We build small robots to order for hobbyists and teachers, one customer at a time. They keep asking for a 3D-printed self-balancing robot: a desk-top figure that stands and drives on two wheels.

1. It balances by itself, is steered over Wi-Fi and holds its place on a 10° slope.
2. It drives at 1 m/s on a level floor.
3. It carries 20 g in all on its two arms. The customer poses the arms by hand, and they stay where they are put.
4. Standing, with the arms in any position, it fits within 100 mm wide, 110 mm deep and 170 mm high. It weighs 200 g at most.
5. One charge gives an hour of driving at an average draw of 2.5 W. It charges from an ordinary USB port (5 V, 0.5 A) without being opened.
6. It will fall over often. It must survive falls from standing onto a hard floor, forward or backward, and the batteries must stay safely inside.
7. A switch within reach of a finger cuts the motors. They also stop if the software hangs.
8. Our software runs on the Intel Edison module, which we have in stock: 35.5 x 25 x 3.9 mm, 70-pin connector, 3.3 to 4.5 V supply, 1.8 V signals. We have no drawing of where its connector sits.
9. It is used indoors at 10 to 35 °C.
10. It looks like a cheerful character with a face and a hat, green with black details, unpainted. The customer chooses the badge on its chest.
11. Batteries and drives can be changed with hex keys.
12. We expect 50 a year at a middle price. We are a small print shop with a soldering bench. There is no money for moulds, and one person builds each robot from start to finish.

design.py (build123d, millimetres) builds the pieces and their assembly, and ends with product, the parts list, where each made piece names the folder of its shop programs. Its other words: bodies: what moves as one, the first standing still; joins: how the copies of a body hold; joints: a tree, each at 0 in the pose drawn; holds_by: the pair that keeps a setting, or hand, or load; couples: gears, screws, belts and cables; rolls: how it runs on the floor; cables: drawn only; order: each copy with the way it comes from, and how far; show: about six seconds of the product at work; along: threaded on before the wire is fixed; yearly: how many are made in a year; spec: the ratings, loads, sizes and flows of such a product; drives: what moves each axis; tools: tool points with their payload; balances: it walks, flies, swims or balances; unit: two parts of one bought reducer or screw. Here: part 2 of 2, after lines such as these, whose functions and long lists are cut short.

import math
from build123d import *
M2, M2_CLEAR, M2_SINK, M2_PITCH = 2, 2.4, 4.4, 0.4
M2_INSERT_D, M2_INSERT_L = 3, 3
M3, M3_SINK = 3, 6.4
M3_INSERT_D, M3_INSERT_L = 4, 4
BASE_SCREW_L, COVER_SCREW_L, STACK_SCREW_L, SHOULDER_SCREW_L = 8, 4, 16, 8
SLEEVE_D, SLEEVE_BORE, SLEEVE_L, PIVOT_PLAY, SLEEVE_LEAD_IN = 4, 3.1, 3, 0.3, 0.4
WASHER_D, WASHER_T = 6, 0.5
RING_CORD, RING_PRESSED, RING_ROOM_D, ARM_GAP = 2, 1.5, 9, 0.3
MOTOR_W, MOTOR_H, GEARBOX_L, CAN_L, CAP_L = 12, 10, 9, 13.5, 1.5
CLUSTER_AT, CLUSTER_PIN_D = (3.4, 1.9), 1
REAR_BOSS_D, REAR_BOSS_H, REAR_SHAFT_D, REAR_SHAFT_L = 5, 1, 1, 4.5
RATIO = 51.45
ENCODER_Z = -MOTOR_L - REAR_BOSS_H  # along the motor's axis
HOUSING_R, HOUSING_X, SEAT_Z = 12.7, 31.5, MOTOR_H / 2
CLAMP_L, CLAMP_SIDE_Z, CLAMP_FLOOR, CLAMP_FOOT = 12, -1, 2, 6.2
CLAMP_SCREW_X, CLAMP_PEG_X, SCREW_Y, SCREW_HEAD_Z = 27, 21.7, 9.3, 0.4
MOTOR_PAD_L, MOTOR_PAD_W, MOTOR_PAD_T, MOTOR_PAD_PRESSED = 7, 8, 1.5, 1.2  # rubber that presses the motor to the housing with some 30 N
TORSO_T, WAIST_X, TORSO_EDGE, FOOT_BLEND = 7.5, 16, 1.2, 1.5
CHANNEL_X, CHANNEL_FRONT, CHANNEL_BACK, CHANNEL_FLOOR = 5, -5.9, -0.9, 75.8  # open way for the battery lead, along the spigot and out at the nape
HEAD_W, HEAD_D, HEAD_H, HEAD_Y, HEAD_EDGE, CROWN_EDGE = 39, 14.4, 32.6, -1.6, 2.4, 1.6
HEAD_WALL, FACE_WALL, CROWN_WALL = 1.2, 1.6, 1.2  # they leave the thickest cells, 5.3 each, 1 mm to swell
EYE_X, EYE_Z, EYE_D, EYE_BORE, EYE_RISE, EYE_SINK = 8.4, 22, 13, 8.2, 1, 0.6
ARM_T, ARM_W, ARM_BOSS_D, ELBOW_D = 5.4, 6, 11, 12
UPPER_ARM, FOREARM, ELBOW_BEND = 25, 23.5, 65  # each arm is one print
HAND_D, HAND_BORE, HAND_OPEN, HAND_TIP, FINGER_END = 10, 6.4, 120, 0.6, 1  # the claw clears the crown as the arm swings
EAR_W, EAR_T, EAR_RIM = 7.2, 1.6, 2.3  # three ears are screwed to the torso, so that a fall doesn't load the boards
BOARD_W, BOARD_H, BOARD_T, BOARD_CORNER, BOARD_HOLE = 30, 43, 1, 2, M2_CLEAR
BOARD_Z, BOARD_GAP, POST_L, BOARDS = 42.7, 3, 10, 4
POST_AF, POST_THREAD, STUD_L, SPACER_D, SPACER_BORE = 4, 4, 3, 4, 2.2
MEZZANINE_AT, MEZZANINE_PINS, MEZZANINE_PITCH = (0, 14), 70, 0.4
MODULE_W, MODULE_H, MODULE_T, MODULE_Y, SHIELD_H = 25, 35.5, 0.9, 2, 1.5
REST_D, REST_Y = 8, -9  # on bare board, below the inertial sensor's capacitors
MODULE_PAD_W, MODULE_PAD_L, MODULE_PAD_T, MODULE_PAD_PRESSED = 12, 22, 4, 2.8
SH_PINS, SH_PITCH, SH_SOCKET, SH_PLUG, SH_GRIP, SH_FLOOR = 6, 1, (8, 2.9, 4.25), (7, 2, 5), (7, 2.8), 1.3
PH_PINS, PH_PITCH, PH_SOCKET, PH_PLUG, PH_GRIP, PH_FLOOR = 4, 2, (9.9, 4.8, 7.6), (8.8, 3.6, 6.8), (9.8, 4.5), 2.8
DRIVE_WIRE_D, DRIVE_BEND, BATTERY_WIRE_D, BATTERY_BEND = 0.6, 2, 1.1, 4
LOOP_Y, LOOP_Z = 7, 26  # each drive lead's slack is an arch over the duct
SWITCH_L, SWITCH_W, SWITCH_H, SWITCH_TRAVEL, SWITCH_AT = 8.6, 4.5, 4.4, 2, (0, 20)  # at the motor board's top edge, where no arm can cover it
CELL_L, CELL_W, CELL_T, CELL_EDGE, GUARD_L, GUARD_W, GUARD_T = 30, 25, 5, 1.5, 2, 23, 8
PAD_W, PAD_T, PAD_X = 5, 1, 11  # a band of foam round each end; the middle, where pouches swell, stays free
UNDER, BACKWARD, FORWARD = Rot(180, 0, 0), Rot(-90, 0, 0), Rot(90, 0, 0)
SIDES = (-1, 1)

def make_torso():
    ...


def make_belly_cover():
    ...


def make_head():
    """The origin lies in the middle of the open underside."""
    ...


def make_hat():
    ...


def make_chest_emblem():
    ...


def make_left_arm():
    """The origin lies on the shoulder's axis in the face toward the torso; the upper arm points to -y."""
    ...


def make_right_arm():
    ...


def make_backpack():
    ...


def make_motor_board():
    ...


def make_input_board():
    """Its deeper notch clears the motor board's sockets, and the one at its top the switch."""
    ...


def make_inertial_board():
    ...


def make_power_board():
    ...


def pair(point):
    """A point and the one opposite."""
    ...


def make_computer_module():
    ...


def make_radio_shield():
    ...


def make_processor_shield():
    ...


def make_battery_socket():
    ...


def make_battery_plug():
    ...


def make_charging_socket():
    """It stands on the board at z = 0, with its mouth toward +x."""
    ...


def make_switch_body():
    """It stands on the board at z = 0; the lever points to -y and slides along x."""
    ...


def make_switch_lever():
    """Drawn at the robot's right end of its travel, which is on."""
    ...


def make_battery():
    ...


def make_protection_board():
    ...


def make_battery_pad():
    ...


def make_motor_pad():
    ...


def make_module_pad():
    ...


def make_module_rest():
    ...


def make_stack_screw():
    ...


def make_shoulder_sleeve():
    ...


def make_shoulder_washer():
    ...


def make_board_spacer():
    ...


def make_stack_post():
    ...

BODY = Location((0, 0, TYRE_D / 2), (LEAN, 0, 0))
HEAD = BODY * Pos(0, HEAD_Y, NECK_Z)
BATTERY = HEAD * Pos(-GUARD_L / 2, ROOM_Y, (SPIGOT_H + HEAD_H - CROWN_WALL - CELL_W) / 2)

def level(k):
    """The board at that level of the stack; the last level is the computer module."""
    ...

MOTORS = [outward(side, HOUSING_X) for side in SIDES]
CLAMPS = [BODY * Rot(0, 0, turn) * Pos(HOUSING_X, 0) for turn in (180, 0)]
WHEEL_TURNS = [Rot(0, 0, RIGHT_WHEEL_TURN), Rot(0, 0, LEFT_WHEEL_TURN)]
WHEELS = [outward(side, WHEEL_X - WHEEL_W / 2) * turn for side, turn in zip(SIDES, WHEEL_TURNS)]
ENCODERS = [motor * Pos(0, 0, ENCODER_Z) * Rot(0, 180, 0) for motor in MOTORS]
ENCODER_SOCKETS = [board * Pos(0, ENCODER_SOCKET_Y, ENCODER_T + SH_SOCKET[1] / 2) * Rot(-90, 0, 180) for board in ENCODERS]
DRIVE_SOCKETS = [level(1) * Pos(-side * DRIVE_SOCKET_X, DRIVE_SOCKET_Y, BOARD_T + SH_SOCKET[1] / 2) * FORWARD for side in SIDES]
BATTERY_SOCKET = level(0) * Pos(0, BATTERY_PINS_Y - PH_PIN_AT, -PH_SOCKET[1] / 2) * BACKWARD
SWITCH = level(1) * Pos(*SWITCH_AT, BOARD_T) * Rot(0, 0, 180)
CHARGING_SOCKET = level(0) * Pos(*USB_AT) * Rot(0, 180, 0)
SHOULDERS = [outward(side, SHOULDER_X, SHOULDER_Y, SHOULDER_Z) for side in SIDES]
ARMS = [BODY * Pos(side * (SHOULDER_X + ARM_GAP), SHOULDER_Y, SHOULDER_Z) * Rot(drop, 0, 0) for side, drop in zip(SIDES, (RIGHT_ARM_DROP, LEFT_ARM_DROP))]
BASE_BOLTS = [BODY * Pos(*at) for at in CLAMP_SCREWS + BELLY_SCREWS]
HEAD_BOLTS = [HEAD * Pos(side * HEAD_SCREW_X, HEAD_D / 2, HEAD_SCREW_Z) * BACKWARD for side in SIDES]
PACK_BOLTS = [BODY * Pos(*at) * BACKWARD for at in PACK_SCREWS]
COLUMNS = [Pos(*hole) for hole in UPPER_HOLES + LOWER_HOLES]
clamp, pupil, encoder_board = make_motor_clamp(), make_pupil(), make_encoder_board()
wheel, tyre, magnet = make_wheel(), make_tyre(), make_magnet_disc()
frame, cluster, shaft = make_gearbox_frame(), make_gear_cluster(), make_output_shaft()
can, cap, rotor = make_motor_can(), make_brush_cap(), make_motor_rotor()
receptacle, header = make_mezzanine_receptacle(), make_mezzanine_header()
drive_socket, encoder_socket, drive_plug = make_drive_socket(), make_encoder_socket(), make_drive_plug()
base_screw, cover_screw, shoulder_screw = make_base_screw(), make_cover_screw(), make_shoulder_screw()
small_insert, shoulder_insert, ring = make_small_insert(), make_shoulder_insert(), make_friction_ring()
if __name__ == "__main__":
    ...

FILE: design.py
    board_spacer, post, stack_screw = make_board_spacer(), make_stack_post(), make_stack_screw()
    sleeve, washer, battery_pad, motor_pad = make_shoulder_sleeve(), make_shoulder_washer(), make_battery_pad(), make_motor_pad()
    assembly = Compound(children=[
        BODY * make_torso(),  # Torso-1
        BODY * make_belly_cover(),  # Belly cover-1
        *[place * clamp for place in CLAMPS],  # Motor clamp
        *[place * Pos(MOTOR_PAD_L / 2 - CLAMP_L, 0, -SEAT_Z - MOTOR_PAD_PRESSED) * motor_pad for place in CLAMPS],  # Motor pad
        HEAD * make_head(),  # Head-1
        *[HEAD * Pos(side * EYE_X, EYE_SINK - HEAD_D / 2, EYE_Z) * FORWARD * pupil for side in SIDES],  # Pupil
        HEAD * Pos(0, 0, HEAD_H) * make_hat(),  # Hat-1
        BODY * Pos(0, -TORSO_T) * FORWARD * make_chest_emblem(),  # Chest emblem-1
        ARMS[0] * make_right_arm(),  # Right arm-1
        ARMS[1] * make_left_arm(),  # Left arm-1
        BODY * make_backpack(),  # Backpack-1
        *[place * wheel for place in WHEELS],  # Wheel
        *[place * tyre for place in WHEELS],  # Tyre
        *[place * frame for place in MOTORS],  # Gearbox frame
        *[place * Pos(*at) * cluster for place in MOTORS for at in pair(CLUSTER_AT)],  # Gear cluster
        *[place * turn * shaft for place, turn in zip(MOTORS, WHEEL_TURNS)],  # Output shaft
        *[place * can for place in MOTORS],  # Motor can
        *[place * cap for place in MOTORS],  # Brush cap
        *[place * rotor for place in MOTORS],  # Motor rotor
        *[place * Pos(0, 0, ENCODER_Z - REAR_SHAFT_L) * magnet for place in MOTORS],  # Magnet disc
        *[place * encoder_board for place in ENCODERS],  # Encoder board
        *[place * encoder_socket for place in ENCODER_SOCKETS],  # Encoder socket
        *[place * drive_socket for place in DRIVE_SOCKETS],  # Drive socket
        *[place * drive_plug for place in ENCODER_SOCKETS + DRIVE_SOCKETS],  # Drive plug
        level(0) * make_power_board(),  # Power board-1
        level(1) * make_motor_board(),  # Motor board-1
        level(2) * make_input_board(),  # Input board-1
        level(3) * make_inertial_board(),  # Inertial board-1
        level(BOARDS) * make_computer_module(),  # Computer module-1
        level(BOARDS) * make_radio_shield(),  # Radio shield-1
        level(BOARDS) * make_processor_shield(),  # Processor shield-1
        level(BOARDS - 1) * Pos(0, REST_Y, BOARD_T) * UNDER * make_module_rest(),  # Module rest-1
        level(BOARDS) * Pos(0, MODULE_Y, MODULE_T + SHIELD_H + MODULE_PAD_PRESSED) * make_module_pad(),  # Module pad-1
        *[level(k) * Pos(*MEZZANINE_AT, BOARD_T) * receptacle for k in range(BOARDS)],  # Mezzanine receptacle
        *[level(k) * Pos(*MEZZANINE_AT) * header for k in range(1, BOARDS)],  # Mezzanine header
        SWITCH * make_switch_body(),  # Power switch-1
        SWITCH * make_switch_lever(),  # Switch lever-1
        CHARGING_SOCKET * make_charging_socket(),  # Charging socket-1
        BATTERY_SOCKET * make_battery_socket(),  # Battery socket-1
        BATTERY_SOCKET * make_battery_plug(),  # Battery plug-1
        BATTERY * make_battery(),  # Battery-1
        BATTERY * Pos((CELL_L + GUARD_L) / 2, 0, CELL_W / 2) * make_protection_board(),  # Battery protection board-1
        *[BATTERY * Pos(side * PAD_X, 0, CELL_W / 2) * battery_pad for side in SIDES],  # Battery pad
        *[level(0) * column * Pos(0, 0, -POST_L) * post for column in COLUMNS],  # Stack post
        *[level(k) * column * Pos(0, 0, BOARD_T) * board_spacer for k in range(BOARDS - 1) for column in COLUMNS],  # Board spacer
        *[level(BOARDS - 1) * column * Pos(0, 0, BOARD_T) * stack_screw for column in COLUMNS],  # Stack screw
        *[level(0) * column * Pos(0, 0, -POST_L) * small_insert for column in COLUMNS],  # Small insert
        *[place * Pos(0, 0, -HEAD_WALL) * small_insert for place in HEAD_BOLTS],  # Small insert
        *[place * Pos(0, 0, SEAT_Z) * UNDER * small_insert for place in BASE_BOLTS],  # Small insert
        *[place * small_insert for place in PACK_BOLTS],  # Small insert
        *[place * shoulder_insert for place in SHOULDERS],  # Shoulder insert
        *[place * Pos(0, 0, SCREW_HEAD_Z) * UNDER * base_screw for place in BASE_BOLTS],  # Base screw
        *[place * Pos(0, 0, EAR_T) * cover_screw for place in PACK_BOLTS],  # Cover screw
        *[place * cover_screw for place in HEAD_BOLTS],  # Cover screw
        *[place * Pos(0, 0, RING_PRESSED / 2) * ring for place in SHOULDERS],  # Friction ring
        *[place * sleeve for place in SHOULDERS],  # Shoulder sleeve
        *[place * Pos(0, 0, SLEEVE_L) * washer for place in SHOULDERS],  # Shoulder washer
        *[place * Pos(0, 0, SLEEVE_L + WASHER_T) * shoulder_screw for place in SHOULDERS],  # Shoulder screw
    ])


# ---------------------------------------------------------------- product


def point(place, x=0, y=0, z=0):
    return [round(v, 3) for v in (place * Pos(x, y, z)).position]


def way(place, x=0, y=0, z=0):
    return [round(v, 5) for v in (place * Pos(x, y, z)).position - place.position]


def copies(name, *numbers):
    return [f"{name}-{n}" for n in numbers]


def printed(folder, finish):
    return {"folder": folder, "material": "PETG", "finish": finish}


def circuit(folder, finish):
    return {"folder": folder, "material": "FR4", "finish": finish}


def bought(name, material, finish, grams, **more):
    return {"bought": name, "material": material, "finish": finish, "grams": grams, **more}


def drive_lead(side, encoder, driver):
    """Six wires, pin to like pin, rise through the duct, arch over for slack, and run back under the stack to the motor board's edge."""
    wires = []
    start, end = (point(BODY.inverse() * place, z=SH_FLOOR + SH_PLUG[2]) for place in (encoder, driver))
    for k, colour in enumerate(("red", "blue", "yellow", "white", "green", "black")):
        pin = (k - (SH_PINS - 1) / 2) * SH_PITCH
        y, x, low = side * pin, end[0] - pin, end[2] - DRIVE_BEND
        wires.append({"d": DRIVE_WIRE_D, "finish": f"{colour} plastic", "through": [
            ["body", point(BODY, start[0], y, start[2]), UPWARD],
            ["body", point(BODY, start[0], y, LOOP_Z), UPWARD],
            ["body", point(BODY, (start[0] + x) / 2, (y + LOOP_Y) / 2, LOOP_Z + math.hypot(x - start[0], LOOP_Y - y) / 2), way(BODY, x - start[0], LOOP_Y - y)],
            ["body", point(BODY, x, LOOP_Y, LOOP_Z), DOWNWARD],
            ["body", point(BODY, x, LOOP_Y, end[2]), DOWNWARD],
            ["body", point(BODY, x, LOOP_Y + DRIVE_BEND, low), REARWARD],
            ["body", point(BODY, x, end[1] - DRIVE_BEND, low), REARWARD],
            ["body", point(BODY, x, end[1], end[2]), UPWARD]]})
    return wires


def battery_lead():
    """Plus, minus, mid tap and thermistor, from the protection board along the spigot's channel and out at the nape."""
    wires, bend, low = [], BATTERY_BEND, CHANNEL_FLOOR + BATTERY_WIRE_D
    start = point(BODY.inverse() * BATTERY, x=(CELL_L + GUARD_L) / 2, z=(CELL_W - GUARD_W) / 2)
    end = point(BODY.inverse() * BATTERY_SOCKET, z=PH_FLOOR + PH_PLUG[2])
    for k, colour in enumerate(("red", "black", "white", "yellow")):
        place = (PH_PINS - 1) / 2 - k
        x, y = place * PH_PITCH, (CHANNEL_FRONT + CHANNEL_BACK) / 2 + place * BATTERY_WIRE_D
        wires.append({"d": BATTERY_WIRE_D, "finish": f"{colour} plastic", "through": [
            ["body", point(BODY, start[0], y, start[2]), DOWNWARD],
            ["body", point(BODY, start[0], y, low + bend), DOWNWARD],
            ["body", point(BODY, start[0] - bend, y, low), RIGHTWARD],
            ["body", point(BODY, x + bend, y, low), RIGHTWARD],
            ["body", point(BODY, x, y + bend, low), REARWARD],
            ["body", point(BODY, x, end[1] - bend, low), REARWARD],
            ["body", point(BODY, x, end[1], low - bend), DOWNWARD],
            ["body", point(BODY, x, end[1], end[2]), DOWNWARD]]})
    return wires


def put(names, direction, travel):
    return {"put": names, "from": direction, "travel": travel}


def motor_steps(n):
    """One gearmotor gets its wheel on the bench, then its encoder and lead, and is laid in its clamp in plain sight."""
    inward, out = way(MOTORS[n - 1], z=-1), way(MOTORS[n - 1], z=1)
    unit = [f"{name}-{n}" for name in ("Gearbox frame", "Output shaft", "Motor can", "Brush cap", "Motor rotor")] + copies("Gear cluster", 2 * n - 1, 2 * n)
    return [{"put": unit},
            put([f"Wheel-{n}", f"Tyre-{n}"], out, 15),
            put([f"Encoder board-{n}"], inward, 8),
            put([f"Encoder socket-{n}"], inward, 8),
            put([f"Magnet disc-{n}"], inward, 6),
            put([f"Drive plug-{n}"], UPWARD, 8),
            put([f"@clamp {n}"], DOWNWARD, 15)]


def arm_steps(n):
    """The screw carries its washer, arm, sleeve and ring to the shoulder."""
    inward = way(SHOULDERS[n - 1], z=-1)
    return [{"put": [f"Shoulder screw-{n}"]},
            put([f"Shoulder washer-{n}"], inward, 10),
            put([f"{NAMES[n - 1].title()} arm-1"], inward, 12),
            *[put([f"{name}-{n}"], inward, 10) for name in ("Shoulder sleeve", "Friction ring")]]


def stack_board_steps(name, n):
    """A board with its two mezzanine connectors, built aside."""
    return [{"put": [name]}, put([f"Mezzanine receptacle-{n}"], REARWARD, 6), put([f"Mezzanine header-{n - 1}"], FRONTWARD, 6)]


UPWARD, DOWNWARD, REARWARD, FRONTWARD = way(BODY, z=1), way(BODY, z=-1), way(BODY, y=1), way(BODY, y=-1)
RIGHTWARD, LEFTWARD = [-1, 0, 0], [1, 0, 0]
GREEN, BLACK, RED = "#58c83c plastic", "#1c1d20 plastic", "#a3161c plastic"
GEARMOTOR = "micro metal gear motor N20 with spur gearbox 51.45:1 and rear shaft, 6 V, 420 rpm, 0.67 A stall"
WHEEL = "robot wheel 70 x 8 with silicone tyre, for a 3 mm D shaft"
MODULE = "Intel Edison computer module with Wi-Fi, 3.3 to 4.5 V, 1 W"
PACK = "lithium polymer battery 2S 502530, 7.4 V, 0.4 Ah, 2 A peak, with protection board and thermistor"
SLIDE = "slide switch SK12D07, SPDT, side lever 2, short pins, 12 V 0.1 A"
NAMES = ("right", "left")
HANDS = [point(arm * Pos(side * ARM_T / 2, -UPPER_ARM) * Rot(-ELBOW_BEND, 0, 0), y=-FOREARM + (HAND_D + HAND_BORE) / 4) for side, arm in zip(SIDES, ARMS)]

product = {
    "name": "Printed two-wheel self-balancing robot",
    "yearly": 50,
    "pieces": {
        "Torso": printed("torso", GREEN),
        "Belly cover": printed("belly_cover", GREEN),
        "Head": printed("head", GREEN),
        "Motor clamp": printed("motor_clamp", BLACK),
        "Pupil": printed("pupil", BLACK),
        "Hat": printed("hat", BLACK),
        "Chest emblem": printed("chest_emblem", BLACK),
        "Right arm": printed("right_arm", BLACK),
        "Left arm": printed("left_arm", BLACK),
        "Backpack": printed("backpack", BLACK),
        "Power board": circuit("power_board", RED),
        "Motor board": circuit("motor_board", RED),
        "Input board": circuit("input_board", RED),
        "Inertial board": circuit("inertial_board", RED),
        "Encoder board": circuit("encoder_board", "green plastic"),
        "Wheel": bought(WHEEL, "ABS", "#17181a plastic", 8.5),
        "Tyre": bought(WHEEL, "silicone", "black rubber", 5.5),
        "Gearbox frame": bought(GEARMOTOR, "brass", "brass", 2.2),
        "Gear cluster": bought(GEARMOTOR, "steel", "steel", 0.4),
        "Output shaft": bought(GEARMOTOR, "steel", "steel", 0.9),
        "Motor can": bought(GEARMOTOR, "steel", "zinc steel", 3.5),
        "Brush cap": bought(GEARMOTOR, "PA6", "black plastic", 0.3),
        "Motor rotor": bought(GEARMOTOR, "steel", "copper", 1.8),
        "Magnet disc": bought("encoder magnet disc 7.6 x 2, six poles, for a 1 mm shaft", "bonded ferrite", "dark grey plastic", 0.3),
        "Encoder socket": bought("JST SM06B-SRSS-TB socket, 6 pins, side entry, 1 A", "PA6", "#e8e0c8 plastic", 0.15),
        "Drive socket": bought("JST SM06B-SRSS-TB socket, 6 pins, side entry, 1 A, for the motor board", "PA6", "#e8e0c8 plastic", 0.15),
        "Drive plug": bought("JST SHR-06V-S plug with crimp terminals, 6 pins, 1 A", "PBT", "white plastic", 0.1),
        "Battery socket": bought("JST S4B-PH-K-S socket, 4 pins, side entry, through-hole, 2 A", "PA6", "#e8e0c8 plastic", 0.4),
        "Battery plug": bought("JST PHR-4 plug with crimp terminals, 4 pins, 2 A", "PA6", "white plastic", 0.25),
        "Mezzanine receptacle": bought("Hirose DF40HC(3.0)-70DS-0.4V connector", "LCP", "black plastic", 0.2),
        "Mezzanine header": bought("Hirose DF40C-70DP-0.4V connector", "LCP", "black plastic", 0.05),
        "Computer module": bought(MODULE, "FR4", "#14305c plastic", 2.5),
        "Radio shield": bought(MODULE, "nickel silver", "stainless steel", 1.4),
        "Processor shield": bought(MODULE, "nickel silver", "stainless steel", 1.1),
        "Power switch": bought(SLIDE, "zinc steel", "zinc steel", 0.37),
        "Switch lever": bought(SLIDE, "pom", "black plastic", 0.04),
        "Charging socket": bought("USB Micro-B socket, 5 pins, side entry, surface-mount with two through-hole shell legs, 1 A", "steel", "stainless steel", 0.4),
        "Battery": bought(PACK, "foil pouch, lithium polymer", "silver foil", 17),
        "Battery protection board": bought(PACK, "circuit board under polyimide tape", "yellow tape", 1.5),
        "Battery pad": bought(f"self-adhesive soft polyurethane foam tape, {PAD_W} wide, {PAD_T} thick", "foam", "grey foam", 0.05),
        "Module pad": bought(f"self-adhesive soft polyurethane foam tape, {MODULE_PAD_W} wide, {MODULE_PAD_T} thick", "foam", "grey foam", 0.1),
        "Motor pad": bought(f"self-adhesive NBR rubber strip, {MOTOR_PAD_W} wide, {MOTOR_PAD_T} thick, 50 Shore A", "rubber NBR", "black rubber", 0.1),
        "Module rest": {"bought": f"FOOT {REST_D}x{BOARD_GAP - SHIELD_H}"},
        "Stack post": bought(f"male-female hexagon standoff M2 x {POST_L} + {STUD_L}, {POST_AF} across flats, brass", "brass", "brass", 1.1, threads=[
            {"male": True, "d": M2, "pitch": M2_PITCH, "from": [0, 0, 0], "to": [0, 0, -STUD_L]},
            {"male": False, "d": M2, "pitch": M2_PITCH, "from": [0, 0, POST_L], "to": [0, 0, POST_L - POST_THREAD]}]),
        "Board spacer": bought(f"round spacer M2 x {BOARD_GAP}, bore {SPACER_BORE}, outside {SPACER_D}, brass", "brass", "brass", 0.22),
        "Shoulder sleeve": bought(f"round spacer M3 x {SLEEVE_L}, bore {SLEEVE_BORE}, outside {SLEEVE_D}, brass", "brass", "brass", 0.13),
        "Shoulder washer": bought(f"shim ring {M3} x {WASHER_D} x {WASHER_T}, steel, DIN 988", "steel", "blackened steel", 0.08),
        "Small insert": {"bought": f"INSERT M2x{M2_INSERT_L}"},
        "Shoulder insert": {"bought": f"INSERT M3x{M3_INSERT_L}"},
        "Base screw": {"bought": f"ISO4762 M2x{BASE_SCREW_L}", "finish": "blackened steel"},
        "Cover screw": {"bought": f"ISO4762 M2x{COVER_SCREW_L}", "finish": "blackened steel"},
        "Stack screw": {"bought": f"ISO4762 M2x{STACK_SCREW_L}", "finish": "blackened steel"},
        "Shoulder screw": {"bought": f"ISO7380 M3x{SHOULDER_SCREW_L}", "finish": "blackened steel"},
        "Friction ring": {"bought": f"ORING {SLEEVE_D}x{RING_CORD}"},
    },
    "bodies": {
        "body": ["Torso-1"],
        **{f"{name} wheel": [f"Output shaft-{n}", f"Wheel-{n}", f"Tyre-{n}"] for n, name in enumerate(NAMES, 1)},
        **{f"{name} rotor": [f"Motor rotor-{n}", f"Magnet disc-{n}"] for n, name in enumerate(NAMES, 1)},
        "right arm": ["Right arm-1"],
        "left arm": ["Left arm-1"],
        "switch": ["Switch lever-1"],
    },
    "joins": [
        # The inserts are melted in and hold by their knurl, which isn't drawn
        *[[f"Small insert-{n}", "Torso-1", "press"] for n in range(1, 16)],
        *[[f"Shoulder insert-{n}", "Torso-1", "press"] for n in (1, 2)],
        # Low-strength cyanoacrylate threadlocker, a grade sold as safe on plastics, on the shoulder screws and on those that a motor shakes, which take 0.04 N m (15 MPa under the head)
        *[[f"Shoulder screw-{n}", f"Shoulder insert-{n}", "glue"] for n in (1, 2)],
        *[[f"Base screw-{n}", f"Small insert-{n + 6}", "glue"] for n in range(1, 7)],
        *[[f"Wheel-{n}", f"Output shaft-{n}", "press"] for n in (1, 2)],
        *[[f"Magnet disc-{n}", f"Motor rotor-{n}", "press"] for n in (1, 2)],
        *[[f"Encoder board-{n}", f"Brush cap-{n}", "solder"] for n in (1, 2)],
        *[[f"Encoder socket-{n}", f"Encoder board-{n}", "solder"] for n in (1, 2)],
        *[[f"Drive socket-{n}", "Motor board-1", "solder"] for n in (1, 2)],
        *[[f"Mezzanine receptacle-{n}", f"{name} board-1", "solder"] for n, name in enumerate(("Power", "Motor", "Input", "Inertial"), 1)],
        *[[f"Mezzanine header-{n}", f"{name} board-1", "solder"] for n, name in enumerate(("Motor", "Input", "Inertial"), 1)],
        ["Power switch-1", "Motor board-1", "solder"],
        ["Charging socket-1", "Power board-1", "solder"],
        ["Battery socket-1", "Power board-1", "solder"],
        # The plugs hold by their contacts' friction and pull out
        *[[f"Drive plug-{n}", f"Encoder socket-{n}", "press"] for n in (1, 2)],
        *[[f"Drive plug-{n + 2}", f"Drive socket-{n}", "press"] for n in (1, 2)],
        ["Battery plug-1", "Battery socket-1", "press"],
        ["Computer module-1", "Mezzanine receptacle-4", "press"],
        *[[f"Battery pad-{n}", "Battery-1", "glue"] for n in (1, 2)],
        *[[f"Motor pad-{n}", f"Motor clamp-{n}", "glue"] for n in (1, 2)],
        ["Module rest-1", "Inertial board-1", "glue"],
        ["Module pad-1", "Backpack-1", "glue"],
        ["Battery protection board-1", "Battery-1", "glue"],  # welded to the cells' tabs and taped down as sold
        *[[f"Pupil-{n}", "Head-1", "glue"] for n in (1, 2)],
        ["Hat-1", "Head-1", "glue"],
        ["Chest emblem-1", "Torso-1", "glue"],
    ],
    "joints": [
        *[{"name": f"{name} wheel", "type": "hinge", "on": "body", "moves": f"{name} wheel", "at": point(motor), "axis": LEFTWARD} for name, motor in zip(NAMES, MOTORS)],
        *[{"name": f"{name} rotor", "type": "hinge", "on": "body", "moves": f"{name} rotor", "at": point(motor, z=-GEARBOX_L), "axis": LEFTWARD} for name, motor in zip(NAMES, MOTORS)],
        *[{"name": f"{name} shoulder", "type": "hinge", "on": "body", "moves": f"{name} arm", "at": point(shoulder), "axis": LEFTWARD,
           "holds_by": [f"Friction ring-{n}", f"{name.title()} arm-1"]}  # set by hand, against about 0.08 N m; the screw is tightened home on its sleeve, to 0.3 N m
          for n, (name, shoulder) in enumerate(zip(NAMES, SHOULDERS), 1)],
        {"name": "power", "type": "slide", "on": "body", "moves": "switch", "at": point(SWITCH, y=-SWITCH_W / 2, z=SWITCH_H / 2), "axis": way(SWITCH, x=1),
         "range": [0, SWITCH_TRAVEL], "holds_by": ["Power switch-1", "Switch lever-1"]},
    ],
    "couples": [{"follows": f"{name} rotor", "drive": f"{name} wheel", "ratio": RATIO, "between": [f"Motor rotor-{n}", f"Output shaft-{n}"], "unit": True} for n, name in enumerate(NAMES, 1)],
    # At 6 V: rated is a quarter of the stall torque, peak is stall, and speed is without load. The bridges' current limit gives that peak from 7.4 V up.
    "drives": [{"joint": f"{name} wheel", "by": [f"Motor can-{n}", f"Motor rotor-{n}"], "rated": 0.013, "peak": 0.053, "speed": 2520} for n, name in enumerate(NAMES, 1)],
    "rolls": {"along": [0, -1, 0], "wheels": [["right wheel", "Tyre-1"], ["left wheel", "Tyre-2"]]},
    # It stands only while its program runs. The body's free pitch about the axle, some 10 degrees each way, has no joint of its own
    "balances": True,
    "tools": [{"on": f"{name.title()} arm-1", "at": hand, "payload_kg": 0.01} for name, hand in zip(NAMES, HANDS)],
    # Supply rails
    #   VBAT  7.4 V (6 to 8.4), 2 A peak: the battery, by its four-wire lead (24 AWG: plus, minus, mid tap, thermistor) to the power board and its 2 A fuse.
    #   VBUS  5 V, 0.5 A: the USB socket feeds the BQ25887, which charges through the pack's protection at 0.3 to 0.4 A (1 C at most), balances the cells and reads the thermistor.
    #   VM    VBAT behind the MOSFETs that the power switch works, 1.9 A peak (2 x 0.73 A and the converter's 0.4); the switch is the stop, and cuts both drives.
    #         Its line runs from the motor board through one mezzanine connector, and the MOSFETs are off when it breaks.
    #   VSYS  4 V, 0.6 A peak: step-down converter on the power board, through the mezzanine connectors to the computer module. Under 6 V it locks out, and with it all that follows.
    #   1V8   1.8 V, 10 mA: from the computer module, for the inertial and input boards.
    #   3V3   3.3 V, 15 mA: regulator on the motor board, for both encoders.
    # Right and left motor: the two bridges of the DRV8847 on the motor board (1 A each), by PWM0 to PWM3; wires 1 and 6 of each drive lead (28 AWG, plugs 1 A).
    #   Each bridge chops at 0.68 A (0.73 at most), in a reversal too, and a PTC fuse (holds 0.25 A, trips at 0.5) saves a blocked motor.
    #   The bridges sleep unless GP48 is high and the balance loop has pulsed GP49 in the last 0.1 s (watchdog on the input board).
    # Right and left encoder: wires 2 to 5 of each drive lead, through the motor board to the input board and on to the module's GP44 to GP47.
    # Inertial sensor: I2C1 of the module, through the mezzanine connector.
    # Battery gauge: the charger's ADC reads each cell, on I2C1. The program scales its duty so that the motors see 6 V at most, blinks the green lamp (GP14) under 7.2 V and shuts down at 7 V.
    # Shutdown button: on the power board, to the module's PWRBTN; its console is on test pads of the inertial board.
    "cables": [*(wire for lead in zip(SIDES, ENCODER_SOCKETS, DRIVE_SOCKETS) for wire in drive_lead(*lead)), *battery_lead()],
    "order": [
        {"put": ["Torso-1"]},
        put(copies("Small insert", *range(1, 7), *range(13, 16)), REARWARD, 15),
        put(copies("Small insert", *range(7, 13)), DOWNWARD, 8),
        put(["Shoulder insert-1"], RIGHTWARD, 15),
        put(["Shoulder insert-2"], LEFTWARD, 15),
        *[{"group": f"clamp {n}", "steps": [{"put": [f"Motor clamp-{n}"]}, put([f"Motor pad-{n}"], UPWARD, 15)]} for n in (1, 2)],
        {"group": "right drive", "steps": motor_steps(1)},
        {"group": "left drive", "steps": motor_steps(2)},
        # Each lead's free plug goes ahead through the duct, and waits there until the stack is on
        put(["@right drive"], DOWNWARD, 20),
        put(copies("Base screw", 1, 2), DOWNWARD, 20),
        put(["@left drive"], DOWNWARD, 25),
        put(copies("Base screw", 3, 4), DOWNWARD, 20),
        put(["Belly cover-1"], DOWNWARD, 20),
        put(copies("Base screw", 5, 6), DOWNWARD, 25),
        put(copies("Stack post", 1, 2, 3, 4), REARWARD, 20),
        {"group": "power", "steps": [
            {"put": ["Power board-1"]},
            put(["Mezzanine receptacle-1"], REARWARD, 6),
            put(["Battery socket-1"], FRONTWARD, 6),
            put(["Charging socket-1"], FRONTWARD, 6)]},
        {"group": "motor driver", "steps": [*stack_board_steps("Motor board-1", 2), put(copies("Drive socket", 1, 2), REARWARD, 6), put(["Power switch-1", "Switch lever-1"], REARWARD, 12)]},
        {"group": "input", "steps": stack_board_steps("Input board-1", 3)},
        {"group": "inertial", "steps": stack_board_steps("Inertial board-1", 4)},
        # The stack is built on the bench, on its four upright screws, which guide each spacer and board to its connector
        {"group": "stack", "steps": [
            {"put": ["@inertial"]},
            put(copies("Stack screw", 1, 2, 3, 4), REARWARD, 20),
            put(copies("Board spacer", 9, 10, 11, 12), FRONTWARD, 18),
            put(["@input"], FRONTWARD, 18),
            put(copies("Board spacer", 5, 6, 7, 8), FRONTWARD, 14),
            put(["@motor driver"], FRONTWARD, 14),
            put(copies("Board spacer", 1, 2, 3, 4), FRONTWARD, 10),
            put(["@power"], FRONTWARD, 10)]},
        put(["@stack"], REARWARD, 20),
        {"put": copies("Drive plug", 3, 4), "path": [way(BODY, z=-4), way(BODY, y=15)]},
        put(["Module rest-1"], REARWARD, 8),
        put(["Computer module-1", "Radio shield-1", "Processor shield-1"], REARWARD, 15),
        {"group": "cells", "steps": [
            {"put": ["Battery-1", "Battery protection board-1"]},
            put(["Battery pad-1"], RIGHTWARD, 10),
            put(["Battery pad-2"], LEFTWARD, 12)]},
        {"group": "head", "steps": [{"put": ["Head-1"]}, put(copies("Pupil", 1, 2), FRONTWARD, 8), put(["Hat-1"], UPWARD, 8), put(["@cells"], DOWNWARD, 35)]},
        # The battery's lead is laid in the open channel as the head comes down; its plug then hangs over the socket
        put(["@head"], UPWARD, 20),
        put(copies("Cover screw", 4, 5), REARWARD, 40),
        {"put": ["Battery plug-1"], "path": [way(BODY, z=5.2), way(BODY, y=25)]},
        {"group": "backpack", "steps": [{"put": ["Backpack-1"]}, put(["Module pad-1"], FRONTWARD, 35)]},
        put(["@backpack"], REARWARD, 40),
        put(copies("Cover screw", 1, 2, 3), REARWARD, 40),
        put(["Chest emblem-1"], FRONTWARD, 15),
        {"group": "right arm", "steps": arm_steps(1)},
        {"group": "left arm", "steps": arm_steps(2)},
        put(["@right arm"], RIGHTWARD, 25),
        put(["@left arm"], LEFTWARD, 25),
    ],
    "show": [
        {"light": True, "seconds": 0.3},
        {"move": {"roll": -12}, "seconds": 0.4},
        {"move": {"roll": 150}, "seconds": 1.5},
        {"move": {"roll": 140, "right shoulder": -100, "left shoulder": 55}, "seconds": 1},
        {"move": {"roll": -70, "right shoulder": 50, "left shoulder": -100}, "seconds": 1.8},
        {"move": {"roll": 0, "right shoulder": 0, "left shoulder": 0}, "seconds": 1.2},
    ],
    "spec": {"grams": 170, "volts": 7.4, "watts": 2.5, "run_hours": 1},
}
